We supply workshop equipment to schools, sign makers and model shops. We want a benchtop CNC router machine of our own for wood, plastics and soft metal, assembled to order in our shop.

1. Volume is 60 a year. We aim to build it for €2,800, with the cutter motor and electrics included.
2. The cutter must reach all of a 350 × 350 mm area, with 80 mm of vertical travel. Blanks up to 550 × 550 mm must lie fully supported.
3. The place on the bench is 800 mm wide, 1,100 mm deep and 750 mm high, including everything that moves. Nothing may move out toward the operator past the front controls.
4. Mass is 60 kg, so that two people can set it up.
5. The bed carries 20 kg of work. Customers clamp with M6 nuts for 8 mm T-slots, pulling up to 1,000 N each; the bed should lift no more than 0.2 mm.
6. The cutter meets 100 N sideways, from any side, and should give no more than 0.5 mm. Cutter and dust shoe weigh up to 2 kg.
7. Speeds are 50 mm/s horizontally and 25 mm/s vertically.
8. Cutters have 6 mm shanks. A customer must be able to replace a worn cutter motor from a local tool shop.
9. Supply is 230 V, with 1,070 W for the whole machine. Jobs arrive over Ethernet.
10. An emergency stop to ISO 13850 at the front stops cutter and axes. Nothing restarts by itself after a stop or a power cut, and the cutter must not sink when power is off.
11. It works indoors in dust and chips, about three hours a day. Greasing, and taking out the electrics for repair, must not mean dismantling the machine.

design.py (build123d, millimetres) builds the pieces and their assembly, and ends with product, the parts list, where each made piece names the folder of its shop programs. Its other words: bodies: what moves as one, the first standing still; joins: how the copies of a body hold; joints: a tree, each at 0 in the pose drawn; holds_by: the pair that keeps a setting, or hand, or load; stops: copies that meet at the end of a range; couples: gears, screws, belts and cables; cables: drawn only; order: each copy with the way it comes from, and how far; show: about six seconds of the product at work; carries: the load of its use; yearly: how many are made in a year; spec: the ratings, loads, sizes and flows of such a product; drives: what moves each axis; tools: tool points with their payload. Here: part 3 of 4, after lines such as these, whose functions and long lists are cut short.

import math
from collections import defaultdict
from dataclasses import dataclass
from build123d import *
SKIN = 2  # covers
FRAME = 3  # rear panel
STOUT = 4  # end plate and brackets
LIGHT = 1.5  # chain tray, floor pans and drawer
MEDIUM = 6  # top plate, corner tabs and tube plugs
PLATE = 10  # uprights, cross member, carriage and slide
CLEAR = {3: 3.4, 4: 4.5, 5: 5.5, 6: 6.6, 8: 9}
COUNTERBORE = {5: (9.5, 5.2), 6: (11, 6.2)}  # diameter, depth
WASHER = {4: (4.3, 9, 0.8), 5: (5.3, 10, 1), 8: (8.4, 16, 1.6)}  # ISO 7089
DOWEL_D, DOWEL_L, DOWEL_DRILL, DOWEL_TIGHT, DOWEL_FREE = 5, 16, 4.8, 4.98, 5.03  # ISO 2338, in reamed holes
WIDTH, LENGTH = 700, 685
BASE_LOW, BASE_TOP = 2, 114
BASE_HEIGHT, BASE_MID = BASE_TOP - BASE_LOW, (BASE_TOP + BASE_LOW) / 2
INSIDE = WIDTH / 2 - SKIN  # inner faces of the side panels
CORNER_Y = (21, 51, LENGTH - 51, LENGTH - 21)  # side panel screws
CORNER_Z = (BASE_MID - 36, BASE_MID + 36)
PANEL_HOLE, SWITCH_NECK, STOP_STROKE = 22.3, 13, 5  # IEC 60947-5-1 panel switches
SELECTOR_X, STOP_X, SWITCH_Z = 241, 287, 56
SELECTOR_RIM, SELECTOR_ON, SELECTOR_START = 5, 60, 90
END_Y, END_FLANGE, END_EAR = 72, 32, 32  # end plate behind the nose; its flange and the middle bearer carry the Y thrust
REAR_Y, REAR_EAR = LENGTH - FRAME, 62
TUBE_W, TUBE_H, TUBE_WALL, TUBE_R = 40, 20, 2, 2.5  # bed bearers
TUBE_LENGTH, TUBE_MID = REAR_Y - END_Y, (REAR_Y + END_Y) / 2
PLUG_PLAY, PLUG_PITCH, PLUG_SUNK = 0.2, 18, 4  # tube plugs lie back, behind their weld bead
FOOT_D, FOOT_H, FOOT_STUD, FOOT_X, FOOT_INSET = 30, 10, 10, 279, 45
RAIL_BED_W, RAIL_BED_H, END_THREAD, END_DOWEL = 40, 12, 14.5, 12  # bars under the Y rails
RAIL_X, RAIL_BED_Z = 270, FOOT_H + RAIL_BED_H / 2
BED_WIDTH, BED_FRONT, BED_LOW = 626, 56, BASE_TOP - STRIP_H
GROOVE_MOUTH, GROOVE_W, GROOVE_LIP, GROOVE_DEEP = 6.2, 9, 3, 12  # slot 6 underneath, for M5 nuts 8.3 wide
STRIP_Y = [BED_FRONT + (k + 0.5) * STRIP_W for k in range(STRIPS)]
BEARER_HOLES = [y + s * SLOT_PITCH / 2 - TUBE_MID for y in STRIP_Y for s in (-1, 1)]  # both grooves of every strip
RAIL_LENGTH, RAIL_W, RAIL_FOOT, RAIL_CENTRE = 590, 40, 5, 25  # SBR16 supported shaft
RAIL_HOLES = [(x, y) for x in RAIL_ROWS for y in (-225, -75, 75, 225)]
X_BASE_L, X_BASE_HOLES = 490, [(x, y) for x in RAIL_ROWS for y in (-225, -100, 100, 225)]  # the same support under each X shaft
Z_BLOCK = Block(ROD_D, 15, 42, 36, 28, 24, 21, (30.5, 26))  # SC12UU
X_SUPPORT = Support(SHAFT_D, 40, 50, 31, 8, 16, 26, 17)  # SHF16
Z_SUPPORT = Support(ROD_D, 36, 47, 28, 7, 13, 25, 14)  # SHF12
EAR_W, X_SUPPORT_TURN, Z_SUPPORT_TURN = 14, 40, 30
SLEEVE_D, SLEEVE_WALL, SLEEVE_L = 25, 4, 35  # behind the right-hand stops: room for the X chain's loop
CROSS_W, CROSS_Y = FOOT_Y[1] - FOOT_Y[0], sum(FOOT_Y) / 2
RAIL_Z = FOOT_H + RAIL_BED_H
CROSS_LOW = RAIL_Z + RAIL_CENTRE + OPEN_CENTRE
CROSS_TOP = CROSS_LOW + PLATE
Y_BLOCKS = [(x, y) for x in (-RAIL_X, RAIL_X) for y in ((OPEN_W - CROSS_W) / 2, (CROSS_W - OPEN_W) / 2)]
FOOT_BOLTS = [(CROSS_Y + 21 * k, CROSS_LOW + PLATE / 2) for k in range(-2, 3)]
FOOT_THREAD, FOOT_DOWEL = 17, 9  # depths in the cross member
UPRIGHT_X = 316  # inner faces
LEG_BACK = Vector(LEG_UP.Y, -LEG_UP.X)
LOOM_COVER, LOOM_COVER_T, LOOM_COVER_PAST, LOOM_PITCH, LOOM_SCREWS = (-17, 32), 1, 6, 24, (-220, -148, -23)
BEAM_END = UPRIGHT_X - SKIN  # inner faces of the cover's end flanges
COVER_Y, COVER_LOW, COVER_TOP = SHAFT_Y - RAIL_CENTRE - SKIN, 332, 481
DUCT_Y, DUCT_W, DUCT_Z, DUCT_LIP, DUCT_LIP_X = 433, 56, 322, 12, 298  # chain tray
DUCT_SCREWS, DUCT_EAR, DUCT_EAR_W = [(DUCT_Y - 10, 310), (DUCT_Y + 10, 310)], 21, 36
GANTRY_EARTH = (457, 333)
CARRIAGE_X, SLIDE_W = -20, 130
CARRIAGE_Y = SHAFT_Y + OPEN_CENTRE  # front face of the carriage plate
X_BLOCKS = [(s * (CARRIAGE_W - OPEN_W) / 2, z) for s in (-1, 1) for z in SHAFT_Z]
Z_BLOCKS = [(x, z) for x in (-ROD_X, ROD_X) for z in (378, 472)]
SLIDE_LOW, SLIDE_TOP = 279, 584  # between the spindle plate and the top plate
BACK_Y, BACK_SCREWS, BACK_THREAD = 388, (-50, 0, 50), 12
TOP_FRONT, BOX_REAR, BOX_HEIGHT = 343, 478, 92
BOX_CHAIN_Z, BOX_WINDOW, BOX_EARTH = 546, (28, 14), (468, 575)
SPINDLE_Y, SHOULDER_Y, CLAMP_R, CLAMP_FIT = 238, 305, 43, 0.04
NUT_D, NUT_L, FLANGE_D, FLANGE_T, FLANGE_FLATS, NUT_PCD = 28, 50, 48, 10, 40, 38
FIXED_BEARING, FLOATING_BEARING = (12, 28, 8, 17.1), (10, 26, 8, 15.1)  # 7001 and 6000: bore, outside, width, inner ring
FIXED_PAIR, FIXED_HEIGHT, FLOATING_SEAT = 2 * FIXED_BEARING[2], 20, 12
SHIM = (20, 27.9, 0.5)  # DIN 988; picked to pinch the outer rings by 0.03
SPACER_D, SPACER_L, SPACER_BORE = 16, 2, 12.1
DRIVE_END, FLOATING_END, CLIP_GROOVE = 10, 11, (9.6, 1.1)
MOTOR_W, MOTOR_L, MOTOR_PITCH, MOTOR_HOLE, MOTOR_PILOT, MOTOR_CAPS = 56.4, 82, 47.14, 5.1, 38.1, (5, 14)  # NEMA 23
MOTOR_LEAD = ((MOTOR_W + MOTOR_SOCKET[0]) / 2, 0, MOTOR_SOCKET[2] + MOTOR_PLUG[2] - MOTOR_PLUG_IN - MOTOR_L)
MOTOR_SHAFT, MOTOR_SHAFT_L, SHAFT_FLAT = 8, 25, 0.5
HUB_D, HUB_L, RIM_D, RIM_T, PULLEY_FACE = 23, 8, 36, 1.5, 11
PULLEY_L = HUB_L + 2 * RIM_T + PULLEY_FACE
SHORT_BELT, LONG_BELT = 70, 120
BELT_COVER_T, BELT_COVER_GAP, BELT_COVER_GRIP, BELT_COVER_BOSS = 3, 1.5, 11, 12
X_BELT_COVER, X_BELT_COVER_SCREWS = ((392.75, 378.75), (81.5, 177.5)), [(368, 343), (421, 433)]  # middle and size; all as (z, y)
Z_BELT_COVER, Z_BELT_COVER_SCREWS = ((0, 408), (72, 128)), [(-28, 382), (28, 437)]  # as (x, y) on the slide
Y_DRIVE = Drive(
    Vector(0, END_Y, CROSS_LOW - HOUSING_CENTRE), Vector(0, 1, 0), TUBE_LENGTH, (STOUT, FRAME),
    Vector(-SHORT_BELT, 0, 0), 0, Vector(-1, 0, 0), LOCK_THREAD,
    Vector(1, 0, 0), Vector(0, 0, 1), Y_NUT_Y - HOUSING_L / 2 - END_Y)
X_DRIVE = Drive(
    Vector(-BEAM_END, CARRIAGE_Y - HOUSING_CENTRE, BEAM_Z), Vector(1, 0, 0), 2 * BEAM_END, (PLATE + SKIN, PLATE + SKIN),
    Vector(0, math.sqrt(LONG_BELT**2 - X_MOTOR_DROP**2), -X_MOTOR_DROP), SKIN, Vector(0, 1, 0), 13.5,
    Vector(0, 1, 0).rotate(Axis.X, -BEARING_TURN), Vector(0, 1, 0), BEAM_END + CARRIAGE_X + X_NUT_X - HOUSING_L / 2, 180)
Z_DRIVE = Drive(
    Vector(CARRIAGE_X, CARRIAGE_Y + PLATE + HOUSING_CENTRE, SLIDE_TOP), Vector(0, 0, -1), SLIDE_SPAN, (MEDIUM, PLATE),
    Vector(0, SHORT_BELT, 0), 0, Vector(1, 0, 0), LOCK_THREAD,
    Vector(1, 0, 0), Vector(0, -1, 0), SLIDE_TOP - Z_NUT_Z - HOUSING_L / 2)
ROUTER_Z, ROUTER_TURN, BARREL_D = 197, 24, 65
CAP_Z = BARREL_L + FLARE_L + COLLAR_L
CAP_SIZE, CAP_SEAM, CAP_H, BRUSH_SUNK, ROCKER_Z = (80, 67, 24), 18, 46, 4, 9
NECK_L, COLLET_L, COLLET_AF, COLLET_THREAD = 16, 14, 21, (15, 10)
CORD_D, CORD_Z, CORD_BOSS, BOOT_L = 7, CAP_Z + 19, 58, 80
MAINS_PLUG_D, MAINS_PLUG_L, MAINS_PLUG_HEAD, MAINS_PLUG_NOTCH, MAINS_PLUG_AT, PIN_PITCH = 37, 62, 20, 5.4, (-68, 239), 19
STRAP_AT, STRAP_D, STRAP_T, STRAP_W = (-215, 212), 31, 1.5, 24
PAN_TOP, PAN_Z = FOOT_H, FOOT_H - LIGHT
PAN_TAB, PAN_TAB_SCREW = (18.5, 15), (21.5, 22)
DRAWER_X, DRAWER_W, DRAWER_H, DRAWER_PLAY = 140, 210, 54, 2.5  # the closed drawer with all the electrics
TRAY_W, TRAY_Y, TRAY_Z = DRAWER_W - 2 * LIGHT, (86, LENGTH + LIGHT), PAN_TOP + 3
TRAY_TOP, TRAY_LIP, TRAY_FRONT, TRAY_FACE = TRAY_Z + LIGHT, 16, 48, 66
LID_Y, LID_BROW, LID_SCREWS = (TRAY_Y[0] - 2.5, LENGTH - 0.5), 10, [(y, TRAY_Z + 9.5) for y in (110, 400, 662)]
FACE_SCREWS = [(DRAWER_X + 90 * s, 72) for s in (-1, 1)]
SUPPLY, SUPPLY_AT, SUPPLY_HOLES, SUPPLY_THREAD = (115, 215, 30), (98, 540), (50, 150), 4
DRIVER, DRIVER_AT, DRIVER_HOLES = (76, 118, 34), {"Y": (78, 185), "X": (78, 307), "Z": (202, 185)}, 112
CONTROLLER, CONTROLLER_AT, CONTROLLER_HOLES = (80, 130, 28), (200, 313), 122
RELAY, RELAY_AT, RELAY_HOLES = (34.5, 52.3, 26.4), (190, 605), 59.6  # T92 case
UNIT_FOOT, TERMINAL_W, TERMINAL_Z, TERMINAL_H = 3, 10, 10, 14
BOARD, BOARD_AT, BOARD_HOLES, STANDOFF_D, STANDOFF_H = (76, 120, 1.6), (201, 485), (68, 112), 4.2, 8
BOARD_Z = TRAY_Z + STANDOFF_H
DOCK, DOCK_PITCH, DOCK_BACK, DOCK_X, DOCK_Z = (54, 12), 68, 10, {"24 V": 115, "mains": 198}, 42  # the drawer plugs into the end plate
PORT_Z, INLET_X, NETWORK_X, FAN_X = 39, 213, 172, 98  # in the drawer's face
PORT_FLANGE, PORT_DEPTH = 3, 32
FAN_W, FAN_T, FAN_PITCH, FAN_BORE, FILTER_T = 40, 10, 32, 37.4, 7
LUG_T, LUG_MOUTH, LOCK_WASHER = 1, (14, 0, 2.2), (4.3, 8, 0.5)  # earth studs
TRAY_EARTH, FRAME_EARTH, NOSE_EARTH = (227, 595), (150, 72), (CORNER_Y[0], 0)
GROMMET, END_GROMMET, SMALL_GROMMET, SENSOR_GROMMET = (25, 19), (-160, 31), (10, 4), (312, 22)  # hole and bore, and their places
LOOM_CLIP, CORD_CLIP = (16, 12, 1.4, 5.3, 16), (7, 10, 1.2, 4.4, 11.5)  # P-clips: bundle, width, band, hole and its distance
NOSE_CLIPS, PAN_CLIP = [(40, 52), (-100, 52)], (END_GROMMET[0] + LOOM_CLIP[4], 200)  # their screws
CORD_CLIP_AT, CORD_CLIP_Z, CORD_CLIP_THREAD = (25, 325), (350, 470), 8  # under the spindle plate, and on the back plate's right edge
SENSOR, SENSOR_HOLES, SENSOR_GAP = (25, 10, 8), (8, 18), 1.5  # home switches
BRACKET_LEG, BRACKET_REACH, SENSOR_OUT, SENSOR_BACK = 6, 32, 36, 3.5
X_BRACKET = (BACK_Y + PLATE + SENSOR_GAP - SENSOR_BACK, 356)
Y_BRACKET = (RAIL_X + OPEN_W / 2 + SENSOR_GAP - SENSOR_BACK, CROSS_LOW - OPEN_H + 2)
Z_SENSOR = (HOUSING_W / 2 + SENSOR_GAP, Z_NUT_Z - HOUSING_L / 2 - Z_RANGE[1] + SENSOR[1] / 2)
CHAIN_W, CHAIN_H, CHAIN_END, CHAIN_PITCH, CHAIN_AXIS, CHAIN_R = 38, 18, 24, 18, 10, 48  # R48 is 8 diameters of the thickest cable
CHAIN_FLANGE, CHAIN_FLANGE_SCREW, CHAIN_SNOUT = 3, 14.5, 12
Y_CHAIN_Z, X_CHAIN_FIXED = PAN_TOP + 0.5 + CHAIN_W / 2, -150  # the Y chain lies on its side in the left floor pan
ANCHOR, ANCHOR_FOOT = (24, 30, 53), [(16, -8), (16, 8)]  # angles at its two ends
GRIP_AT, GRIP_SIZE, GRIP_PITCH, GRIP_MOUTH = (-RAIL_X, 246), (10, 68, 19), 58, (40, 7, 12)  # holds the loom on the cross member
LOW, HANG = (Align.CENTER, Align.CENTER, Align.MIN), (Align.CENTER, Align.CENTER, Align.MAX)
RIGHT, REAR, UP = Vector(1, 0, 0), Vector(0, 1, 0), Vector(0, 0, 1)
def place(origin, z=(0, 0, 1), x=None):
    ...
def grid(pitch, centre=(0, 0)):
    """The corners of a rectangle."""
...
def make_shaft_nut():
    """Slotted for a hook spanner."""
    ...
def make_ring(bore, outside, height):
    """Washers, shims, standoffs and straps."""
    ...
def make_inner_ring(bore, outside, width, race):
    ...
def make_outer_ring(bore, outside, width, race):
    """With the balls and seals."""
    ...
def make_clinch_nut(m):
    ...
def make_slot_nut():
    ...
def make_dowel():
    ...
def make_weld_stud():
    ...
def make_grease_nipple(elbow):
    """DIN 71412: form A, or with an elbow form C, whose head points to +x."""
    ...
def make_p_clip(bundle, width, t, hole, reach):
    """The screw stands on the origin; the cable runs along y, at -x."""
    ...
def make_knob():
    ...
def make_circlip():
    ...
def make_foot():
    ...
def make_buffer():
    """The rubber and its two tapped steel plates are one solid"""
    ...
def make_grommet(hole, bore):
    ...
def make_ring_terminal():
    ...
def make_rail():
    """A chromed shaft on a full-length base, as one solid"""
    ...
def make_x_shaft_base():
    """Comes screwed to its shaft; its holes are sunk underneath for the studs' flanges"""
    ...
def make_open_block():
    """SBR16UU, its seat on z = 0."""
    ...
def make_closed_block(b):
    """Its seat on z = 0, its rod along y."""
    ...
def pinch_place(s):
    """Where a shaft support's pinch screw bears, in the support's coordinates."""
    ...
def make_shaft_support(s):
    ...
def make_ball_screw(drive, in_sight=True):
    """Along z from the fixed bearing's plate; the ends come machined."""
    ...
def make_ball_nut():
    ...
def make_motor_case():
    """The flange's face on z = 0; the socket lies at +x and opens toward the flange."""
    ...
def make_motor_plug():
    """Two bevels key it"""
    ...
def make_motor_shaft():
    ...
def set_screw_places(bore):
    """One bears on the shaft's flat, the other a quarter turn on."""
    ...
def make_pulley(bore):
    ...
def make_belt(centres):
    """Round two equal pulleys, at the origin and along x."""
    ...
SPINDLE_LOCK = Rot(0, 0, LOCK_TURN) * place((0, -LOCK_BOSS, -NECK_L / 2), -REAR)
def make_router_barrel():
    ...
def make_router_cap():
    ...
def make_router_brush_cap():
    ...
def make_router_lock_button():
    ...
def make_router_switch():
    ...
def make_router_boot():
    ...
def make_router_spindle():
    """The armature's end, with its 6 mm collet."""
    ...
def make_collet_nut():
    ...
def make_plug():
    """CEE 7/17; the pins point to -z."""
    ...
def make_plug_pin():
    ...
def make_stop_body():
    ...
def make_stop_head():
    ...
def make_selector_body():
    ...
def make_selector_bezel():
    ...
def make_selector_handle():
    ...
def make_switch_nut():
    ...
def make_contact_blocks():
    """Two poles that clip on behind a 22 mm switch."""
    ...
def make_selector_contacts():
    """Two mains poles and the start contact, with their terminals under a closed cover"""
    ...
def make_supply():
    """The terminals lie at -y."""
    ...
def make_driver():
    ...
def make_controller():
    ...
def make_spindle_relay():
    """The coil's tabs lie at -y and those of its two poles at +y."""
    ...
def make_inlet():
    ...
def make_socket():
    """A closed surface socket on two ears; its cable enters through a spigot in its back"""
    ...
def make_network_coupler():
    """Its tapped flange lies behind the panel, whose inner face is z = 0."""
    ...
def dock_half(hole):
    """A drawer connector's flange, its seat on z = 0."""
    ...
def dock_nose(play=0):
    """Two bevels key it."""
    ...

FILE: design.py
def make_drawer_plug():
    """Its contacts are sleeves that no finger reaches, and its tapered nose finds the socket"""
    with BuildPart() as plug:
        extrude(dock_nose(), amount=TRAY_Y[0] - END_Y + 2, dir=UP)
        chamfer(plug.edges().group_by(Axis.Z)[-1], 2.5)
        add(dock_half(CLEAR[3]))
        Box(*DOCK, DOCK_BACK, align=HANG)
    return plug.part


def make_drawer_socket():
    """Its shroud reaches back through the end plate; its screws are tightened with the drawer home"""
    shroud = TRAY_Y[0] - END_Y + STOUT - 2 * PORT_FLANGE
    with BuildPart() as socket:
        with BuildSketch():
            RectangleRounded(DOCK[0] + 4, DOCK[1] + 4, 2)
        extrude(amount=-shroud)
        extrude(dock_nose(0.6), amount=shroud, dir=-UP, mode=Mode.SUBTRACT)
        add(dock_half(4))
        Box(*DOCK, DOCK_BACK, align=LOW)
    return socket.part


def make_fan():
    """Frame and rotor as one solid"""
    with BuildPart() as fan:
        with BuildSketch():
            RectangleRounded(FAN_W, FAN_W, 3)
            Circle(FAN_BORE / 2, mode=Mode.SUBTRACT)
            Circle(10.5)
            with GridLocations(FAN_PITCH, FAN_PITCH, 2, 2):
                Circle(3.5 / 2, mode=Mode.SUBTRACT)
        extrude(amount=FAN_T)
        with Locations((0, 0, FAN_T / 2)):
            with PolarLocations(14.3, 7):
                Box(9.6, 9, 1, rotation=(45, 0, 0))
    return fan.part


def make_fan_filter():
    with BuildPart() as guard:
        with BuildSketch():
            RectangleRounded(FAN_W + 4, FAN_W + 4, 3)
            with GridLocations(0, 4, 1, 7):
                SlotOverall(25, 2.5, mode=Mode.SUBTRACT)
        extrude(amount=FILTER_T)
        Cylinder(FAN_BORE / 2, FILTER_T - 1.5, align=LOW, mode=Mode.SUBTRACT)
        with GridLocations(FAN_PITCH, FAN_PITCH, 2, 2):
            Cylinder(3 / 2, FILTER_T - 1, align=LOW, mode=Mode.SUBTRACT)
    return guard.part


def make_sensor():
    """The sensing face lies on x = 0 and the seat on z = 0."""
    with BuildPart() as sensor:
        Box(*SENSOR, align=(Align.MIN, Align.CENTER, Align.MIN))
        with Locations(*[(x, 0) for x in SENSOR_HOLES]):
            Hole(CLEAR[3] / 2)
    return sensor.part


def make_cord_grip():
    """A saddle whose mouth closes on the loom."""
    (w, length, h), (wide, high, up) = GRIP_SIZE, GRIP_MOUTH
    with BuildPart() as grip:
        Box(w, length, UNIT_FOOT, align=LOW)
        with BuildSketch(Plane.YZ):
            Rectangle(wide + 8, h, align=(Align.CENTER, Align.MIN))
            with Locations((0, up)):
                RectangleRounded(wide, high, 2, mode=Mode.SUBTRACT)
        extrude(amount=w / 2, both=True)
        with Locations(*pair((0, 0), GRIP_PITCH, 90)):
            Hole(CLEAR[4] / 2)
    return grip.part


def make_chain_foot():
    """A chain's end on a flat seat; the chain leaves along x."""
    with BuildPart() as end:
        Box(CHAIN_END, CHAIN_W, CHAIN_H, align=LOW)
        with Locations((0, 0, UNIT_FOOT)):
            Box(CHAIN_END, CHAIN_W - 6, CHAIN_H, align=LOW, mode=Mode.SUBTRACT)
        with Locations(*pair((0, 0), CHAIN_PITCH, 90)):
            Hole(CLEAR[4] / 2)
        with Locations(place((CHAIN_END / 2 - 6, 0, CHAIN_H / 2), REAR)):  # the first link's pins go here
            Hole(2.5, CHAIN_W)
    return end.part


def make_chain_flange():
    """A chain's end on a wall; the chain leaves along z."""
    with BuildPart() as end:
        with BuildSketch():
            with Locations((0, 4.5)):
                RectangleRounded(CHAIN_W + 2, CHAIN_H + 12, 2)
            with Locations(*pair((0, CHAIN_FLANGE_SCREW), CHAIN_PITCH)):
                Circle(CLEAR[4] / 2, mode=Mode.SUBTRACT)
        extrude(amount=CHAIN_FLANGE)
        Box(CHAIN_W, CHAIN_H, CHAIN_SNOUT, align=LOW)
        Box(CHAIN_W - 8, CHAIN_H - 5, 2 * CHAIN_END, mode=Mode.SUBTRACT)
        with Locations(place((0, 0, CHAIN_SNOUT / 2), RIGHT)):
            Hole(2.5, CHAIN_W)
    return end.part


# ================================================================ where each copy goes, in the order of assembly
PLACES, BODIES, JOINS = defaultdict(list), defaultdict(list, base=[]), []
FRONT, LEFT, DOWN = -REAR, -RIGHT, -UP


def put(name, body, *places, **joins):
    """Places copies of a piece on a body and returns their names; press="Plate-1" joins them to that copy."""
    names = [f"{name}-{len(PLACES[name]) + k + 1}" for k in range(len(places))]
    PLACES[name] += places
    BODIES[body] += names
    JOINS.extend([copy, other, kind] for kind, other in joins.items() for copy in names)
    return names


def step(names, way, travel):
    return {"put": names, "from": list(way), "travel": travel}


def group(name, steps, *moves):
    """Built aside; the moves lead from its place outward."""
    return [{"group": name, "steps": steps}, {"put": [f"@{name}"], "path": [list(move) for move in moves]}]


def screws(m, length, body, out, points, kind="Cap screw", path=()):
    names = put(f"{kind} M{m}x{length}", body, *[place(p, out) for p in points])
    return {"put": names, "path": [list(move) for move in path]} if path else step(names, out, length + 2)


def bolts(length, body, out, points, grip, washers=True, path=()):
    """M5 screws through a grip; the points lie under their locking nuts, on the side that out leads to."""
    seats = [Vector(p) for p in points]
    steps = [screws(5, length, body, -out, [p - out * grip for p in seats], path=path)]
    if washers:
        steps.append(step(put("Washer M5", body, *[place(p, out) for p in seats]), out, 13))
        seats = [p + out * WASHER[5][2] for p in seats]
    return steps + [step(put("Locking nut M5", body, *[place(p, out) for p in seats]), out, 12)]


def clinch_nuts(m, body, sheet, out, points):
    return step(put(f"Clinch nut M{m}", body, *[place(p, out) for p in points], press=sheet), out, 5)


def dowels(body, piece, frame, ends, depth):
    """Pressed so deep into the end faces of a piece."""
    seats = [frame * place(*end) * Pos(0, 0, -depth) for end in ends]
    return [step(put("Dowel", body, at, press=piece), axis_of(at), DOWEL_L) for at in seats]


def at_x(x, points):
    return [(x, y, z) for y, z in points]


def at_y(y, points, shift=0):
    return [(x + shift, y, z) for x, z in points]


def at_z(z, points, shift=(0, 0)):
    return [(x + shift[0], y + shift[1], z) for x, y in points]


def inside(frame, points):
    return [(frame * Pos(*p)).position for p in points]


def axis_of(frame):
    return frame.z_axis.direction


# ---------------------------------------------------------------- what the three axes share
def nut_steps(drive, body):
    return [screws(5, 20, body, -drive.along, inside(drive.nut_place, at_z(-FLANGE_T, NUT_BOLTS)))]


def housing_screws(drive, body):
    return screws(6, 16, body, drive.seat, [p + drive.seat * (PLATE - COUNTERBORE[6][1]) for p in inside(drive.nut_place, HOUSING_BOLTS)])


def ball_screw(axis, drive, nut_body):
    return put(f"{axis} ball screw", f"{axis} screw", drive.on_screw(0)) + put(f"{axis} ball nut", nut_body, drive.nut_place * Rot(0, 0, drive.nut_turn))


def nipple_step(name, drive, body):
    return step(put(name, body, drive.grease_place), axis_of(drive.grease_place), 20)


def bearing(number, axis, body, at):
    return put(f"Bearing {number} inner ring", f"{axis} screw", at, press=f"{axis} ball screw-1") + put(f"Bearing {number} outer ring", body, at)


def bearing_steps(axis, drive, body):
    """A preloaded pair, back to back, at the driven end; one floating bearing at the other."""
    shaft, way, shoulder = f"{axis} screw", drive.along, drive.span - FLOATING_SEAT
    return [step(put("Fixed flange", body, drive.on_screw(0, drive.lugs)), -way, 60),
            step(put("Shim", body, drive.on_screw(FIXED_PAIR)), -way, 60),
            step(bearing(7001, axis, body, drive.on_screw(FIXED_BEARING[2])), -way, 55),
            step(bearing(7001, axis, body, drive.on_screw(0)), -way, 45),
            step(put("Bearing spacer", shaft, drive.on_screw(-SPACER_L)), -way, 40),
            step(put("Lock nut", shaft, drive.on_screw(-SPACER_L, back=True)), -way, 40),
            step(bearing(6000, axis, body, drive.on_screw(shoulder)), way, 15),
            {"put": put("Circlip", shaft, drive.on_screw(shoulder + FLOATING_BEARING[2])), "in_place": "opened"},
            step(put("Floating flange", body, drive.on_screw(drive.span, drive.lugs, back=True)), way, 15)]


def flange_screws(drive, body, length, floating=False):
    frame = drive.on_screw(drive.span + drive.walls[1] if floating else -drive.walls[0], drive.lugs)
    return screws(5, length, body, drive.along if floating else -drive.along, inside(frame, BEARING_BOLTS))


def motor(axis, drive, body):
    return (put("Stepper case", body, drive.motor_place) + put("Stepper shaft", f"{axis} rotor", drive.on_motor(-drive.motor_seat))
            + put("Stepper plug", body, drive.motor_place * Pos(*MOTOR_LEAD)))


def motor_bolts(drive, body, length):
    seats = inside(drive.on_motor(-drive.walls[0], drive.leads), grid((MOTOR_PITCH, MOTOR_PITCH)))
    return bolts(length, body, -drive.along, seats, drive.walls[0] - drive.motor_seat + MOTOR_CAPS[0], path=[drive.along * (MOTOR_L + length)])


def belt_steps(axis, drive, body, belt):
    steps = []
    for name, shaft, at, bore in (("Screw pulley", f"{axis} screw", drive.on_screw(-drive.pulley, back=True), DRIVE_END),
                                  ("Motor pulley", f"{axis} rotor", drive.on_motor(-drive.pulley), MOTOR_SHAFT)):
        steps.append(step(put(name, shaft, at), -drive.along, PULLEY_L))
        steps += [step(put("Set screw M4x6", shaft, at * p), axis_of(at * p), 19) for p in set_screw_places(bore)]
    middle = drive.pulley + HUB_L + RIM_T + PULLEY_FACE / 2
    return steps + [{"put": put(belt, body, drive.on_screw(-middle)), "in_place": "wound"}]  # the endless belt goes on with its second pulley


def belt_cover_steps(name, body, at, points):
    out = axis_of(at)
    return [step(put(name, body, at), out, 40), screws(4, 16, body, out, inside(at, at_z(BELT_COVER_GRIP, points)), path=[out * 40])]


def support_step(name, size, body, shaft, origin, way, ear):
    return step(put(name, body, place(origin, way, ear.cross(way)), clamp=shaft), -way, size.height + 2)


def pinch_steps(name, size, body, way):
    """The pinch screws of the supports whose bosses point that way."""
    seats = [at * pinch_place(size) for at in PLACES[name] if axis_of(at).dot(way) > 0]
    return [screws(4, 16, body, axis_of(seat), [seat.position]) for seat in seats]


def sensor_steps(body, at):
    return [step(put("Home switch", body, at), axis_of(at), 10), screws(3, 12, body, axis_of(at), inside(at, [(x, 0, SENSOR[2]) for x in SENSOR_HOLES]))]


def bracket_steps(name, body, at):
    on_shelf = at * place((SENSOR_BACK, -STOUT, SENSOR_OUT), FRONT, RIGHT)
    return group(name, [{"put": put("Sensor bracket", body, at)}, *sensor_steps(body, on_shelf)], axis_of(at) * 20)


EARTH_LUGS = {}


def earth_lugs(stud, body, seat, inward, leads):
    """One lug for each wire, fanned out, under a serrated washer."""
    EARTH_LUGS[stud] = [place(seat + inward * (k * LUG_T), inward, lead) for k, lead in enumerate(leads)]
    return [*[step(put("Earth lug", body, at), inward, 12) for at in EARTH_LUGS[stud]],
            step(put("Lock washer", body, place(seat + inward * (len(leads) * LUG_T), inward)), inward, 10)]


def earth_steps(stud, body, outside, inward, leads, wall, length, kind="Cap screw"):
    """A stud of its own, on bare metal."""
    seat = Vector(outside) + inward * wall
    return [screws(4, length, body, -inward, [outside], kind), *earth_lugs(stud, body, seat, inward, leads),
            step(put("Nut M4", body, place(seat + inward * (len(leads) * LUG_T + LOCK_WASHER[2]), inward)), inward, 10)]


# ---------------------------------------------------------------- base
BOARD_PLACE = place((*BOARD_AT, BOARD_Z), UP, LEFT)


def plug_steps(tubes, ends):
    return [step([copy for tube, (x, z) in zip(tubes, ends) for copy in put("Tube plug", "base", place(Vector(x, y, z) - out * PLUG_SUNK, -out, RIGHT), weld=tube)], out, 2 * PLATE)
            for y, out in ((END_Y, FRONT), (REAR_Y, REAR))]


def tube_screws(y, out, ends):
    return screws(6, 16, "base", out, at_y(y, [p for end in ends for p in pair(end, PLUG_PITCH)]))


def ear_nuts(panel, rows, wall):
    return [clinch_nuts(6, "base", panel, RIGHT * -s, at_x(s * (INSIDE - wall), [(y, z) for y in rows for z in CORNER_Z])) for s in (-1, 1)]


def buffers(y, way, wall):
    seats = [Vector(p) for p in at_y(y, Y_BUFFERS)]
    return [step(put("Buffer", "base", *[place(p, way) for p in seats]), way, 10), screws(6, 8, "base", -way, [p - way * wall for p in seats])]


def loom_clip_steps(m, across, points):
    clips = [place(p, UP, across) for p in points]
    seats = [Vector(p) + UP * (2 * LOOM_CLIP[2]) for p in points]
    return [step(put("Loom clip", "base", *clips), UP, 10), step(put(f"Washer M{m}", "base", *[place(p) for p in seats]), UP, 20),
            screws(m, 8, "base", UP, [p + UP * WASHER[m][2] for p in seats])]


def anchor_steps(body, anchor, length):
    """An end of the Y chain on its angle."""
    out = -anchor.x_axis.direction
    foot = place((anchor.position.X, anchor.position.Y, Y_CHAIN_Z), out, REAR)
    bench = [{"put": put("Chain anchor", body, anchor)}, step(put("Chain foot", body, foot), out, 10),
             screws(4, 8, body, out, inside(foot, at_z(UNIT_FOOT, pair((0, 0), CHAIN_PITCH, 90))))]
    return [*group(f"{body} anchor", bench, axis_of(anchor) * 10), screws(4, length, body, axis_of(anchor), inside(anchor, at_z(FRAME, ANCHOR_FOOT)))]


def rail_steps(s):
    """A rail bed with its rail, feet and floor pan."""
    x, bar = s * RAIL_X, place((s * RAIL_X, TUBE_MID, RAIL_BED_Z), UP, LEFT * s)
    floor = place((0, TUBE_MID, PAN_Z), UP, RIGHT * s)
    (bed,), (pan,) = put("Rail bed", "base", bar), put("Floor pan", "base", floor)
    steps = [{"put": [bed]}, *dowels("base", bed, bar, RAIL_BED_DOWELS, END_DOWEL),
             step(put("Y rail", "base", place((x, TUBE_MID, RAIL_Z))), UP, 10), screws(5, 16, "base", UP, at_z(RAIL_Z + RAIL_FOOT, RAIL_HOLES, (x, TUBE_MID))),
             step([pan], DOWN, 30), screws(4, 10, "base", DOWN, inside(floor, PAN_SCREWS)),
             *[clinch_nuts(4, "base", pan, way, [Vector(s * PAN_TAB_SCREW[0], y, PAN_TAB_SCREW[1]) + way * LIGHT]) for y, way in ((END_Y, REAR), (REAR_Y, FRONT))],
             step(put("Foot", "base", *[place(p) for p in inside(bar, at_z(-RAIL_BED_H / 2, FEET))]), DOWN, FOOT_STUD + 2)]
    if s < 0:
        steps += [clinch_nuts(4, "base", pan, DOWN, at_z(PAN_Z, PAN_NUTS)), *anchor_steps("base", FIXED_ANCHOR, 8), *loom_clip_steps(4, RIGHT, at_z(PAN_TOP, [PAN_CLIP]))]
    return steps


def frame_steps():
    face = END_Y - STOUT
    return [{"put": put("End plate", "base", place((0, END_Y, 0), FRONT, RIGHT))}, *ear_nuts("End plate-1", CORNER_Y[1:2], STOUT), *buffers(END_Y, REAR, STOUT),
            *[step(put(name, "base", place((x, END_Y, z), REAR), snap="End plate-1"), REAR, 10)
              for name, (x, z) in (("Grommet", END_GROMMET), ("Small grommet", SENSOR_GROMMET))],
            *bracket_steps("Y home", "base", place(at_y(END_Y, [Y_BRACKET])[0], REAR, RIGHT)), screws(4, 8, "base", FRONT, at_y(face, Y_BRACKET_SCREWS)),
            *earth_steps("frame", "base", at_y(END_Y, [FRAME_EARTH])[0], FRONT, (RIGHT, LEFT, RIGHT.rotate(Axis.Y, -60)), STOUT, 12),
            *loom_clip_steps(5, REAR, at_z(BASE_LOW + STOUT, NOSE_CLIPS)),
            *[step(put(f"Drawer socket {kind}", "base", place((x, face, DOCK_Z), FRONT, RIGHT)), FRONT, 20) for kind, x in DOCK_X.items()],
            screws(3, 8, "base", FRONT, at_y(face - PORT_FLANGE, DOCK_SCREWS)),
            step(motor("Y", Y_DRIVE, "base"), REAR, 30), *motor_bolts(Y_DRIVE, "base", 20),
            *group("left rail", rail_steps(-1), REAR * 20), *group("right rail", rail_steps(1), REAR * 20),
            tube_screws(face, FRONT, RAIL_ENDS), screws(4, 8, "base", FRONT, at_y(face, PAN_TAB_SCREWS))]

def drawer_steps():
    """Wired and closed on the bench. It slides in from the rear and plugs itself in; no lead ties it to the frame."""
    front, face = TRAY_Y

    def unit(name, at, across=RIGHT):
        return put(name, "base", place((*at, TRAY_TOP), UP, across))

    def port(name, x, y, way):
        return put(name, "base", place((x, y, PORT_Z), way, LEFT))

    def nuts(m, out, points):
        return clinch_nuts(m, "base", "Electrical tray-1", out, points)

    bench = [{"put": put("Electrical tray", "base", place((0, 0, TRAY_Z)))},
             nuts(4, DOWN, at_z(TRAY_Z, UNIT_SCREWS)), nuts(3, DOWN, at_z(TRAY_Z, RELAY_SCREWS)),
             nuts(3, REAR, at_y(front + LIGHT, DOCK_SCREWS)), nuts(3, FRONT, at_y(LENGTH, INLET_SCREWS)),
             *[nuts(3, RIGHT * -s, at_x(DRAWER_X + s * (TRAY_W / 2 - LIGHT), LID_SCREWS)) for s in (-1, 1)],
             step(put("Standoff", "base", *[place(p) for p in at_z(TRAY_Z, BOARD_SCREWS)], press="Electrical tray-1"), DOWN, STANDOFF_H + 2),
             step(port("Drawer knob", DRAWER_X, face, REAR), REAR, 10), screws(4, 8, "base", FRONT, [(DRAWER_X, LENGTH, PORT_Z)]),
             step(port("Fan filter", FAN_X, face, REAR), REAR, 10), step(port("Fan", FAN_X, LENGTH, FRONT), FRONT, 10),
             screws(3, 16, "base", FRONT, at_y(LENGTH - FAN_T, FAN_SCREWS)),
             step(port("Network coupler", NETWORK_X, LENGTH, REAR), FRONT, 10), screws(3, 6, "base", REAR, at_y(face, NETWORK_SCREWS)),
             step(port("Mains inlet", INLET_X, face, REAR), REAR, 40), screws(3, 8, "base", REAR, at_y(face + PORT_FLANGE, INLET_SCREWS)),
             *[step(put(f"Drawer plug {kind}", "base", place((x, front, DOCK_Z), FRONT, RIGHT)), FRONT, 20) for kind, x in DOCK_X.items()],
             screws(3, 8, "base", FRONT, at_y(front - PORT_FLANGE, DOCK_SCREWS)),
             *earth_steps("tray", "base", (*TRAY_EARTH, TRAY_Z), UP, (REAR, FRONT.rotate(Axis.Z, -30), FRONT.rotate(Axis.Z, 30)), LIGHT, 10, "Button screw"),
             step(unit("Power supply", SUPPLY_AT), UP, 20), screws(4, 5, "base", DOWN, at_z(TRAY_Z, SUPPLY_SCREWS), "Button screw"),
             step([copy for at in DRIVER_AT.values() for copy in unit("Stepper driver", at, RIGHT if at[0] < DRAWER_X else LEFT)]
                  + unit("Motion controller", CONTROLLER_AT) + unit("Spindle relay", RELAY_AT), UP, 20),
             *[screws(m, 6, "base", UP, at_z(TRAY_TOP + UNIT_FOOT, points)) for m, points in ((4, UNIT_SCREWS), (3, RELAY_SCREWS))],
             step(put("Relay board", "base", BOARD_PLACE), UP, 20), screws(3, 6, "base", UP, at_z(BOARD_Z + BOARD[2], BOARD_SCREWS)),
             step(put("Drawer lid", "base", place((DRAWER_X, 0, PAN_TOP + DRAWER_H), DOWN, LEFT)), UP, 70),
             *[screws(3, 6, "base", RIGHT * s, at_x(DRAWER_X + s * DRAWER_W / 2, LID_SCREWS), "Button screw") for s in (-1, 1)]]
    return [*group("drawer", bench, REAR * 620), screws(4, 8, "base", REAR, at_y(face, FACE_SCREWS))]


def y_axis_steps():
    drive, under = Y_DRIVE, (0, CROSS_Y)
    screw = [{"put": ball_screw("Y", drive, "gantry")}, nipple_step("Elbow grease nipple", drive, "gantry"),
             step(put("Nut housing", "gantry", drive.nut_place), REAR, drive.span - drive.nut), *nut_steps(drive, "gantry"), *bearing_steps("Y", drive, "base")]
    plate = place((*under, CROSS_LOW))
    member = [{"put": put("Cross member", "gantry", plate)}, *dowels("gantry", "Cross member-1", plate, CROSS_DOWELS, FOOT_DOWEL),
              *anchor_steps("gantry", MOVING_ANCHOR, 10),
              step(put("Cord grip", "gantry", place((*GRIP_AT, CROSS_TOP))), UP, 10), screws(4, 10, "gantry", UP, at_z(CROSS_TOP + UNIT_FOOT, GRIP_SCREWS))]
    blocks = put("Y block", "gantry", *[place(p, DOWN, RIGHT) for p in at_z(CROSS_LOW, Y_BLOCKS, under)])
    return [*group("Y screw", screw, REAR * 40, UP * 100), flange_screws(drive, "base", 12), *belt_steps("Y", drive, "base", "Short belt"),
            step(blocks[0::2], REAR, 500), step(blocks[1::2], REAR, 420), *group("cross member", member, UP * 60),
            screws(5, 20, "gantry", UP, at_z(CROSS_TOP, Y_BLOCK_SCREWS, under)), housing_screws(drive, "gantry")]


def bed_steps():
    """The slot nuts' teeth bite into bare grooves, and so earth every strip through its screws and the bearers."""
    bearers = put("Bed bearer", "base", *[place((x, TUBE_MID, z)) for x, z in BEARER_ENDS])
    rows = [[(x, TUBE_MID + y) for y in BEARER_HOLES] for x, _ in BEARER_ENDS]
    bed = [{"put": bearers}, *plug_steps(bearers, BEARER_ENDS),
           *[step(put("Bed strip", "base", place((0, y, BED_LOW))), UP, 20) for y in STRIP_Y],
           *[step(put("Slot nut", "base", *[place(p) for p in at_z(BED_LOW + GROOVE_LIP, row)]), RIGHT, WIDTH / 2 - row[0][0]) for row in rows],
           screws(5, 30, "base", DOWN, at_z(BED_LOW - TUBE_H, [row[0] for row in rows])),
           screws(5, 10, "base", DOWN, at_z(BED_LOW - TUBE_WALL, [p for row in rows for p in row[1:]]), path=[DOWN * 30])]
    return [*group("bed", bed, UP * 60), tube_screws(END_Y - STOUT, FRONT, BEARER_ENDS)]


def rear_steps():
    panel = [{"put": put("Rear panel", "base", place((0, LENGTH, 0), FRONT, RIGHT))}, *ear_nuts("Rear panel-1", CORNER_Y[2:], FRAME), *buffers(REAR_Y, FRONT, FRAME)]
    return [*group("rear", panel, REAR * 70), tube_screws(LENGTH, REAR, RAIL_ENDS + BEARER_ENDS), screws(4, 8, "base", REAR, at_y(LENGTH, PAN_TAB_SCREWS)),
            flange_screws(Y_DRIVE, "base", 12, floating=True)]


def casing_steps():
    selector, stop = [place((x, 0, SWITCH_Z), FRONT, RIGHT) for x in (SELECTOR_X, STOP_X)]
    earth = Vector(INSIDE - MEDIUM, NOSE_EARTH[0], BASE_MID + NOSE_EARTH[1])
    nose = [{"put": put("Front panel", "base", place((0, 0, BASE_MID), REAR, LEFT))},
            *[step(put("Corner tab", "base", place((s * INSIDE, 0, BASE_MID), RIGHT * -s, REAR), weld="Front panel-1"), RIGHT * s, 10) for s in (-1, 1)],
            *earth_lugs("nose", "base", earth, LEFT, (REAR,)),
            screws(4, 6, "base", LEFT, [earth + LEFT * (LUG_T + LOCK_WASHER[2])], path=[LEFT * 20, REAR * 60]),
            step(put("Selector body", "base", selector) + put("Selector bezel", "base", selector * Pos(0, 0, SELECTOR_RIM))
                 + put("Selector handle", "selector", selector * Pos(0, 0, SELECTOR_RIM)), FRONT, 20),
            step(put("Stop body", "base", stop) + put("Stop head", "stop button", stop), FRONT, 20),
            step(put("Switch nut", "base", *[at * Pos(0, 0, -SKIN) for at in (selector, stop)]), REAR, 60),
            step(put("Selector contacts", "base", selector * Pos(0, 0, -SWITCH_NECK)) + put("Stop contacts", "base", stop * Pos(0, 0, -SWITCH_NECK)), REAR, 50)]
    steps = group("nose", nose, FRONT * 70)
    for s in (-1, 1):
        steps += [step(put("Side panel", "base", place((s * WIDTH / 2, 0, BASE_MID), RIGHT * -s, REAR)), RIGHT * s, 30),
                  screws(6, 12, "base", RIGHT * s, at_x(s * WIDTH / 2, [(y, z) for y in CORNER_Y for z in CORNER_Z]))]
    return steps


# ---------------------------------------------------------------- gantry
CARRIAGE_REAR, OUTER_X = CARRIAGE_Y + PLATE, UPRIGHT_X + PLATE


def beam_steps():
    """The carriage, its shafts and its screw go into the cover from behind; the studs' nuts are tightened last, as the carriage is run along."""
    drive = X_DRIVE
    unit = [{"put": put("Carriage plate", "carriage", place((CARRIAGE_X, CARRIAGE_REAR, 0), FRONT, RIGHT))},
            step(put("X nut housing", "carriage", drive.nut_place), FRONT, 10), housing_screws(drive, "carriage"),
            step(put("Nut housing", "carriage", Z_DRIVE.nut_place), REAR, 10), housing_screws(Z_DRIVE, "carriage"),
            *group("X screw", [{"put": ball_screw("X", drive, "carriage")}, nipple_step("Elbow grease nipple", drive, "carriage")], LEFT * 420),
            *nut_steps(drive, "carriage"), *bearing_steps("X", drive, "gantry"),
            step(put("X block", "carriage", *[place(p, FRONT, UP) for p in at_y(CARRIAGE_Y, X_BLOCKS, CARRIAGE_X)]), FRONT, 45),
            screws(5, 16, "carriage", REAR, at_y(CARRIAGE_REAR - COUNTERBORE[5][1], X_BLOCK_SCREWS, CARRIAGE_X)),
            step(ball_screw("Z", Z_DRIVE, "carriage"), UP, 220), *nut_steps(Z_DRIVE, "carriage"),
            step(put("Z block", "carriage", *[place(p, REAR, RIGHT) for p in at_y(CARRIAGE_REAR, Z_BLOCKS, CARRIAGE_X)]), REAR, 45),
            screws(4, 30, "carriage", REAR, at_y(CARRIAGE_REAR + Z_BLOCK.wing, Z_BLOCK_SCREWS, CARRIAGE_X))]
    studs = []
    for y, z in SHAFT_ENDS:
        shaft, seat = put("X shaft", "gantry", place((-BEAM_END, y, z), RIGHT)), place((0, y - RAIL_CENTRE, z), REAR, UP)
        studs += [seat * Pos(*p) for p in X_BASE_HOLES]
        unit.append(step(shaft + put("X shaft base", "gantry", seat), LEFT, 420))
        for s, sleeve, ear in ((-1, 0, UP), (1, SLEEVE_L, DOWN)):
            boss = place((s * (BEAM_END - X_SUPPORT.height), y, z), RIGHT * -s)
            unit.append(step(put("Buffer ring", "gantry", boss * Pos(0, 0, sleeve), press=shaft[0]), RIGHT * s, 30 + sleeve))
            if sleeve:
                unit.append(step(put("Stop sleeve", "gantry", boss), RIGHT, 20 + sleeve))
            unit.append(support_step("X shaft support", X_SUPPORT, "gantry", shaft[0], (s * BEAM_END, y, z), RIGHT * -s, ear.rotate(Axis.X, -X_SUPPORT_TURN)))
    unit += [each for way in (RIGHT, LEFT) for each in pinch_steps("X shaft support", X_SUPPORT, "gantry", way)]
    cover = [{"put": put("Beam cover", "gantry", place((0, COVER_Y, 0), REAR, LEFT))}, step(put("Weld stud", "gantry", *studs, weld="Beam cover-1"), REAR, 10)]
    return [*unit, *group("cover", cover, FRONT * 70), step(put("Washer M4", "gantry", *[at * Pos(0, 0, RAIL_FOOT) for at in studs]), REAR, 40),
            step(put("Nut M4", "gantry", *[at * Pos(0, 0, RAIL_FOOT + WASHER[4][2]) for at in studs]), REAR, 40)]


def beam_screws(s):
    """They draw one end of the beam to its upright; only then are the supports' pinch screws tightened, from the open rear."""
    out = RIGHT * s
    return [step(put("Washer M8", "gantry", *[place(p, out) for p in at_x(s * OUTER_X, SHAFT_ENDS)]), out, 5),
            screws(8, 25, "gantry", out, at_x(s * (OUTER_X + WASHER[8][2]), SHAFT_ENDS)),
            *[each for k, aside in enumerate((UP, DOWN))
              for each in bolts(30, "gantry", out, at_x(s * OUTER_X, X_SUPPORT_SCREWS[k::2]), PLATE + SKIN + X_SUPPORT.flange, path=[out * -48, aside * 8, REAR * 55])],
            flange_screws(X_DRIVE, "gantry", 20, floating=s > 0)]


def gantry_steps():
    left = [{"put": put("Left upright", "gantry", place((-OUTER_X, 0, 0), RIGHT, REAR))},
            *earth_steps("gantry", "gantry", (-OUTER_X, *GANTRY_EARTH), RIGHT, (FRONT, FRONT.rotate(Axis.X, -60)), PLATE, 20),
            *bracket_steps("X home", "gantry", place((-UPRIGHT_X, *X_BRACKET), RIGHT, REAR)), screws(4, 16, "gantry", LEFT, at_x(-OUTER_X, X_BRACKET_SCREWS))]
    duct = [{"put": put("Chain tray", "gantry", place((0, 0, DUCT_Z)))},
            *[clinch_nuts(4, "gantry", "Chain tray-1", RIGHT * -s, at_x(s * (UPRIGHT_X - LIGHT), DUCT_SCREWS)) for s in (-1, 1)],
            clinch_nuts(4, "gantry", "Chain tray-1", DOWN, at_z(DUCT_Z, X_CHAIN_SCREWS)),
            step(put("Chain foot", "gantry", place((X_CHAIN_FIXED, DUCT_Y, DUCT_Z + LIGHT))), UP, 20),
            screws(4, 8, "gantry", UP, at_z(DUCT_Z + LIGHT + UNIT_FOOT, X_CHAIN_SCREWS))]
    return [*group("left upright", left, LEFT * 60), screws(5, 25, "gantry", LEFT, at_x(-OUTER_X, FOOT_BOLTS)),
            *group("beam", beam_steps(), RIGHT * 45, UP * 200), *beam_screws(-1),
            step(put("Right upright", "gantry", place((UPRIGHT_X, 0, 0), RIGHT, REAR)), RIGHT, 40),
            screws(5, 25, "gantry", RIGHT, at_x(OUTER_X, FOOT_BOLTS)), *beam_screws(1),
            *group("chain tray", duct, DOWN * 60, REAR * 100), *[screws(4, 16, "gantry", RIGHT * s, at_x(s * OUTER_X, DUCT_SCREWS)) for s in (-1, 1)],
            step(motor("X", X_DRIVE, "gantry"), RIGHT, 30), *motor_bolts(X_DRIVE, "gantry", 25), *belt_steps("X", X_DRIVE, "gantry", "Long belt"),
            *belt_cover_steps("X belt cover", "gantry", place((-OUTER_X, 0, 0), LEFT, UP), X_BELT_COVER_SCREWS)]


def loom_cover_steps():
    """Goes on when the cables have been laid, and before the side panels."""
    x = -OUTER_X - LOOM_COVER_T
    return [step(put("Loom cover", "gantry", place((x, *on_leg(0)), RIGHT, (0, LEG_BACK.X, LEG_BACK.Y))), LEFT, 5), screws(4, 10, "gantry", LEFT, at_x(x, COVER_SCREWS))]


# ---------------------------------------------------------------- slide and router
ROUTER = Pos(CARRIAGE_X, SPINDLE_Y, ROUTER_Z) * Rot(0, 0, ROUTER_TURN)
LYING_PLUG = place((*MAINS_PLUG_AT, BASE_TOP + math.sqrt(MAINS_PLUG_D**2 - MAINS_PLUG_NOTCH**2) / 2), FRONT, UP)
STRAP = place((*STRAP_AT, BASE_TOP + STRAP_D / 2), RIGHT, REAR)
BOX_SIDE = CARRIAGE_X + SLIDE_W / 2
Z_STOPS = screws(6, 12, "carriage", REAR, inside(Z_DRIVE.nut_place, HOUSING_STOPS))


def cord_clip_steps(out, across, points):
    return [step(put("Cord clip", "slide", *[place(p, out, across) for p in points]), out, 10),
            screws(4, 8, "slide", out, [Vector(p) + out * (2 * CORD_CLIP[2]) for p in points])]


def slide_steps():
    """The rods' upper clamps face forward, and are pinched once the top plate is fast to the back plate."""
    drive, on_slide = Z_DRIVE, (CARRIAGE_X, 0)
    top, bottom = SLIDE_TOP + MEDIUM, SLIDE_LOW - PLATE
    steps = []
    for x, y in ROD_ENDS:
        rod = put("Z rod", "slide", place((CARRIAGE_X + x, y, SLIDE_LOW)))
        steps.append(step(rod, UP, 220))
        for z, way, ear in ((SLIDE_LOW, UP, REAR), (SLIDE_TOP, DOWN, FRONT)):
            steps.append(support_step("Z rod support", Z_SUPPORT, "slide", rod[0], (CARRIAGE_X + x, y, z), way, ear.rotate(Axis.Z, math.copysign(Z_SUPPORT_TURN, x))))
    back = [{"put": put("Back plate", "slide", place((CARRIAGE_X, BACK_Y + PLATE, 0), FRONT, RIGHT))},
            *sensor_steps("slide", place(at_y(BACK_Y, [Z_SENSOR], CARRIAGE_X)[0], FRONT, RIGHT))]
    head = [{"put": put("Top plate", "slide", place((CARRIAGE_X, 0, SLIDE_TOP)))},
            step(put("Motor box", "slide", place((CARRIAGE_X, BOX_REAR, 0), FRONT, RIGHT), weld="Top plate-1"), DOWN, 10),
            clinch_nuts(4, "slide", "Motor box-1", LEFT, at_x(BOX_SIDE - SKIN, BOX_CHAIN_SCREWS)),
            step(put("Chain flange", "slide", place((BOX_SIDE, DUCT_Y, BOX_CHAIN_Z), RIGHT, REAR)), RIGHT, 10),
            screws(4, 8, "slide", RIGHT, at_x(BOX_SIDE + CHAIN_FLANGE, BOX_CHAIN_SCREWS)),
            clinch_nuts(4, "slide", "Motor box-1", FRONT, at_y(BOX_REAR - SKIN, SOCKET_SCREWS, CARRIAGE_X)),
            step(put("Router socket", "slide", place((CARRIAGE_X, BOX_REAR, BOX_CHAIN_Z), REAR, LEFT)), REAR, 10),
            screws(4, 8, "slide", REAR, at_y(BOX_REAR + PORT_FLANGE, SOCKET_SCREWS, CARRIAGE_X)),
            *earth_steps("box", "slide", (BOX_SIDE, *BOX_EARTH), LEFT, (FRONT,), SKIN, 8),
            step(motor("Z", drive, "slide"), DOWN, 120), *motor_bolts(drive, "slide", 20)]
    return [*steps, *pinch_steps("Z rod support", Z_SUPPORT, "slide", UP), *bearing_steps("Z", drive, "slide"),
            step(put("Spindle plate", "slide", place((CARRIAGE_X, 0, bottom))), DOWN, 20),
            *bolts(25, "slide", DOWN, at_z(bottom, Z_SUPPORT_SCREWS, on_slide), PLATE + Z_SUPPORT.flange, washers=False),
            screws(5, 20, "slide", DOWN, at_z(bottom, ROD_ENDS, on_slide)),
            flange_screws(drive, "slide", 20, floating=True),
            *group("back plate", back, REAR * 3, UP * 80, REAR * 40), screws(5, 20, "slide", DOWN, at_z(bottom, BACK_PLATE_SCREWS, on_slide)),
            Z_STOPS, nipple_step("Grease nipple", drive, "carriage"),
            *cord_clip_steps(DOWN, LEFT, at_z(bottom, [CORD_CLIP_AT], on_slide)), *cord_clip_steps(RIGHT, REAR, [(BOX_SIDE, BACK_Y + PLATE / 2, z) for z in CORD_CLIP_Z]),
            *group("motor box", head, UP * 110), *bolts(20, "slide", UP, at_z(top, Z_SUPPORT_SCREWS, on_slide), MEDIUM + Z_SUPPORT.flange, washers=False),
            screws(5, 16, "slide", UP, at_z(top, BACK_PLATE_SCREWS, on_slide)), flange_screws(drive, "slide", 16),
            *pinch_steps("Z rod support", Z_SUPPORT, "slide", DOWN), *belt_steps("Z", drive, "slide", "Short belt"),
            *belt_cover_steps("Z belt cover", "slide", place((CARRIAGE_X, 0, top)), Z_BELT_COVER_SCREWS)]


def router_steps():
    brushes = [ROUTER * place((0, s * (CAP_SIZE[1] / 2 - BRUSH_SUNK), CAP_Z), REAR * s) for s in (-1, 1)]
    router = (put("Router barrel", "slide", ROUTER, clamp="Spindle plate-1") + put("Router cap", "slide", ROUTER * Pos(0, 0, CAP_Z))
              + put("Router brush cap", "slide", *brushes) + put("Router switch", "slide", ROUTER * Pos(CAP_SIZE[0] / 2, 0, CAP_Z + ROCKER_Z))
              + put("Router lock button", "slide", ROUTER * SPINDLE_LOCK)
              + put("Router cord guard", "slide", ROUTER * place((-CORD_BOSS, 0, CORD_Z), LEFT)) + put("Router spindle", "spindle", ROUTER * Pos(0, 0, -NECK_L)))
    plug = put("Router plug", "base", LYING_PLUG, rests="Bed strip-2") + put("Plug pin", "base", *[LYING_PLUG * Pos(x, y) for x, y in pair((0, 0), PIN_PITCH)])
    JOINS.append([plug[0], "Bed strip-3", "rests"])
    return [step(router, UP, 120), screws(5, 25, "slide", FRONT, [Vector(PINCH_AT) + Vector(CARRIAGE_X, 0, SLIDE_LOW - PLATE)]),
            step(put("Collet nut", "spindle", ROUTER * Pos(0, 0, -NECK_L)), DOWN, 15), step(plug, UP, 20),
            {"put": put("Cord strap", "base", STRAP * Pos(0, 0, -STRAP_W / 2)), "in_place": "tied"}]


# Screws and set screws that have no locking nut or serrated washer go in with medium thread locker.
ORDER = [*frame_steps(), *y_axis_steps(), *bed_steps(), *rear_steps(), *gantry_steps(), *slide_steps(),
         *drawer_steps(), *loom_cover_steps(), *casing_steps(), *router_steps()]


def copies(name, piece):
    return [at * piece for at in PLACES[name]]


if __name__ == "__main__":
    assembly = Compound(children=[
        *copies("End plate", make_end_plate()),  # End plate
        *copies("Buffer", make_buffer()),  # Buffer
        *copies("Grommet", make_grommet(*GROMMET)),  # Grommet
        *copies("Small grommet", make_grommet(*SMALL_GROMMET)),  # Small grommet
        *copies("Loom clip", make_p_clip(*LOOM_CLIP)),  # Loom clip
        *copies("Drawer socket 24 V", make_drawer_socket()),  # Drawer socket 24 V
        *copies("Drawer socket mains", make_drawer_socket()),  # Drawer socket mains
        *copies("Sensor bracket", make_sensor_bracket()),  # Sensor bracket
        *copies("Home switch", make_sensor()),  # Home switch
        *copies("Rail bed", make_rail_bed()),  # Rail bed
        *copies("Dowel", make_dowel()),  # Dowel
        *copies("Floor pan", make_floor_pan()),  # Floor pan
        *copies("Chain anchor", make_chain_anchor()),  # Chain anchor
        *copies("Foot", make_foot()),  # Foot
        *copies("Y rail", make_rail()),  # Y rail
        *copies("Stepper case", make_motor_case()),  # Stepper case
        *copies("Stepper shaft", make_motor_shaft()),  # Stepper shaft
        *copies("Stepper plug", make_motor_plug()),  # Stepper plug
        *copies("Y ball screw", make_ball_screw(Y_DRIVE, in_sight=False)),  # Y ball screw
        *copies("Y ball nut", make_ball_nut()),  # Y ball nut
        *copies("Elbow grease nipple", make_grease_nipple(elbow=True)),  # Elbow grease nipple
        *copies("Nut housing", make_nut_housing()),  # Nut housing
        *copies("Fixed flange", make_fixed_flange()),  # Fixed flange
        *copies("Shim", make_ring(*SHIM)),  # Shim
        *copies("Bearing 7001 inner ring", make_inner_ring(*FIXED_BEARING)),  # Bearing 7001 inner ring
        *copies("Bearing 7001 outer ring", make_outer_ring(*FIXED_BEARING)),  # Bearing 7001 outer ring
        *copies("Bearing spacer", make_bearing_spacer()),  # Bearing spacer
        *copies("Lock nut", make_shaft_nut()),  # Lock nut
        *copies("Bearing 6000 inner ring", make_inner_ring(*FLOATING_BEARING)),  # Bearing 6000 inner ring
        *copies("Bearing 6000 outer ring", make_outer_ring(*FLOATING_BEARING)),  # Bearing 6000 outer ring
        *copies("Circlip", make_circlip()),  # Circlip
        *copies("Floating flange", make_floating_flange()),  # Floating flange
        *copies("Cross member", make_cross_member()),  # Cross member
        *copies("Chain foot", make_chain_foot()),  # Chain foot
        *copies("Cord grip", make_cord_grip()),  # Cord grip
        *copies("Y block", make_open_block()),  # Y block
        *copies("Screw pulley", make_pulley(DRIVE_END)),  # Screw pulley
        *copies("Motor pulley", make_pulley(MOTOR_SHAFT)),  # Motor pulley
        *copies("Short belt", make_belt(SHORT_BELT)),  # Short belt
        *copies("Bed bearer", make_bed_bearer()),  # Bed bearer
        *copies("Tube plug", make_tube_plug()),  # Tube plug
        *copies("Bed strip", make_bed_strip()),  # Bed strip
        *copies("Slot nut", make_slot_nut()),  # Slot nut
        *copies("Mains inlet", make_inlet()),  # Mains inlet
        *copies("Router socket", make_socket()),  # Router socket
        *copies("Network coupler", make_network_coupler()),  # Network coupler
        *copies("Rear panel", make_rear_panel()),  # Rear panel
        *copies("Earth lug", make_ring_terminal()),  # Earth lug
        *copies("Lock washer", make_ring(*LOCK_WASHER)),  # Lock washer
        *copies("Left upright", make_left_upright()),  # Left upright
        *copies("Loom cover", make_loom_cover()),  # Loom cover
        *copies("Chain tray", make_chain_tray()),  # Chain tray
        *copies("Carriage plate", make_carriage_plate()),  # Carriage plate
        *copies("X nut housing", make_x_nut_housing()),  # X nut housing
        *copies("X ball screw", make_ball_screw(X_DRIVE)),  # X ball screw
        *copies("X ball nut", make_ball_nut()),  # X ball nut
        *copies("X block", make_open_block()),  # X block
        *copies("Z ball screw", make_ball_screw(Z_DRIVE)),  # Z ball screw
        *copies("Z ball nut", make_ball_nut()),  # Z ball nut
        *copies("Grease nipple", make_grease_nipple(elbow=False)),  # Grease nipple
        *copies("Z block", make_closed_block(Z_BLOCK)),  # Z block
        *copies("X shaft", make_x_shaft()),  # X shaft
        *copies("X shaft base", make_x_shaft_base()),  # X shaft base
        *copies("Buffer ring", make_buffer_ring()),  # Buffer ring
        *copies("X shaft support", make_shaft_support(X_SUPPORT)),  # X shaft support
        *copies("Stop sleeve", make_stop_sleeve()),  # Stop sleeve
        *copies("Beam cover", make_beam_cover()),  # Beam cover
        *copies("Weld stud", make_weld_stud()),  # Weld stud
        *copies("Right upright", make_right_upright()),  # Right upright
        *copies("Long belt", make_belt(LONG_BELT)),  # Long belt
        *copies("X belt cover", make_x_belt_cover()),  # X belt cover
        *copies("Z belt cover", make_z_belt_cover()),  # Z belt cover
        *copies("Z rod", make_z_rod()),  # Z rod
        *copies("Z rod support", make_shaft_support(Z_SUPPORT)),  # Z rod support
        *copies("Back plate", make_back_plate()),  # Back plate
        *copies("Top plate", make_top_plate()),  # Top plate
        *copies("Motor box", make_motor_box()),  # Motor box
        *copies("Chain flange", make_chain_flange()),  # Chain flange
        *copies("Spindle plate", make_spindle_plate()),  # Spindle plate
        *copies("Cord clip", make_p_clip(*CORD_CLIP)),  # Cord clip
        *copies("Front panel", make_front_panel()),  # Front panel
        *copies("Corner tab", make_corner_tab()),  # Corner tab
        *copies("Selector body", make_selector_body()),  # Selector body
        *copies("Selector bezel", make_selector_bezel()),  # Selector bezel
        *copies("Selector handle", make_selector_handle()),  # Selector handle
        *copies("Stop body", make_stop_body()),  # Stop body
        *copies("Stop head", make_stop_head()),  # Stop head
        *copies("Switch nut", make_switch_nut()),  # Switch nut
        *copies("Selector contacts", make_selector_contacts()),  # Selector contacts
        *copies("Stop contacts", make_contact_blocks()),  # Stop contacts

        *copies("Side panel", make_side_panel()),  # Side panel
        *copies("Electrical tray", make_electrical_tray()),  # Electrical tray
        *copies("Drawer lid", make_drawer_lid()),  # Drawer lid
        *copies("Drawer knob", make_knob()),  # Drawer knob
        *copies("Drawer plug 24 V", make_drawer_plug()),  # Drawer plug 24 V
        *copies("Drawer plug mains", make_drawer_plug()),  # Drawer plug mains
        *copies("Fan", make_fan()),  # Fan
        *copies("Fan filter", make_fan_filter()),  # Fan filter
        *copies("Standoff", make_ring(3, STANDOFF_D, STANDOFF_H)),  # Standoff
        *copies("Power supply", make_supply()),  # Power supply
        *copies("Stepper driver", make_driver()),  # Stepper driver
        *copies("Motion controller", make_controller()),  # Motion controller
        *copies("Spindle relay", make_spindle_relay()),  # Spindle relay
        *copies("Relay board", make_relay_board()),  # Relay board
        *copies("Router barrel", make_router_barrel()),  # Router barrel
        *copies("Router cap", make_router_cap()),  # Router cap
        *copies("Router brush cap", make_router_brush_cap()),  # Router brush cap
        *copies("Router switch", make_router_switch()),  # Router switch
        *copies("Router lock button", make_router_lock_button()),  # Router lock button
        *copies("Router cord guard", make_router_boot()),  # Router cord guard
        *copies("Router spindle", make_router_spindle()),  # Router spindle
        *copies("Router plug", make_plug()),  # Router plug
        *copies("Plug pin", make_plug_pin()),  # Plug pin
        *copies("Collet nut", make_collet_nut()),  # Collet nut
        *copies("Cord strap", make_ring(STRAP_D - 2 * STRAP_T, STRAP_D, STRAP_W)),  # Cord strap
        *copies("Button screw M3x6", make_button_screw(3, 6)),  # Button screw M3x6
        *copies("Button screw M4x5", make_button_screw(4, 5)),  # Button screw M4x5
        *copies("Button screw M4x10", make_button_screw(4, 10)),  # Button screw M4x10
        *copies("Cap screw M3x6", make_cap_screw(3, 6)),  # Cap screw M3x6
        *copies("Cap screw M3x8", make_cap_screw(3, 8)),  # Cap screw M3x8
        *copies("Cap screw M3x12", make_cap_screw(3, 12)),  # Cap screw M3x12
        *copies("Cap screw M3x16", make_cap_screw(3, 16)),  # Cap screw M3x16
        *copies("Cap screw M4x6", make_cap_screw(4, 6)),  # Cap screw M4x6
        *copies("Cap screw M4x8", make_cap_screw(4, 8)),  # Cap screw M4x8
        *copies("Cap screw M4x10", make_cap_screw(4, 10)),  # Cap screw M4x10
        *copies("Cap screw M4x12", make_cap_screw(4, 12)),  # Cap screw M4x12
        *copies("Cap screw M4x16", make_cap_screw(4, 16)),  # Cap screw M4x16
        *copies("Cap screw M4x20", make_cap_screw(4, 20)),  # Cap screw M4x20
        *copies("Cap screw M4x30", make_cap_screw(4, 30)),  # Cap screw M4x30
        *copies("Cap screw M5x8", make_cap_screw(5, 8)),  # Cap screw M5x8
        *copies("Cap screw M5x10", make_cap_screw(5, 10)),  # Cap screw M5x10
        *copies("Cap screw M5x12", make_cap_screw(5, 12)),  # Cap screw M5x12
        *copies("Cap screw M5x16", make_cap_screw(5, 16)),  # Cap screw M5x16
        *copies("Cap screw M5x20", make_cap_screw(5, 20)),  # Cap screw M5x20
        *copies("Cap screw M5x25", make_cap_screw(5, 25)),  # Cap screw M5x25
        *copies("Cap screw M5x30", make_cap_screw(5, 30)),  # Cap screw M5x30
        *copies("Cap screw M6x8", make_cap_screw(6, 8)),  # Cap screw M6x8
        *copies("Cap screw M6x12", make_cap_screw(6, 12)),  # Cap screw M6x12
        *copies("Cap screw M6x16", make_cap_screw(6, 16)),  # Cap screw M6x16
        *copies("Cap screw M8x25", make_cap_screw(8, 25)),  # Cap screw M8x25
        *copies("Clinch nut M3", make_clinch_nut(3)),  # Clinch nut M3
        *copies("Clinch nut M4", make_clinch_nut(4)),  # Clinch nut M4
        *copies("Clinch nut M6", make_clinch_nut(6)),  # Clinch nut M6
        *copies("Locking nut M5", make_locking_nut()),  # Locking nut M5
        *copies("Nut M4", make_nut(4, 7, 3.2)),  # Nut M4
        *copies("Set screw M4x6", make_set_screw(4, 6)),  # Set screw M4x6
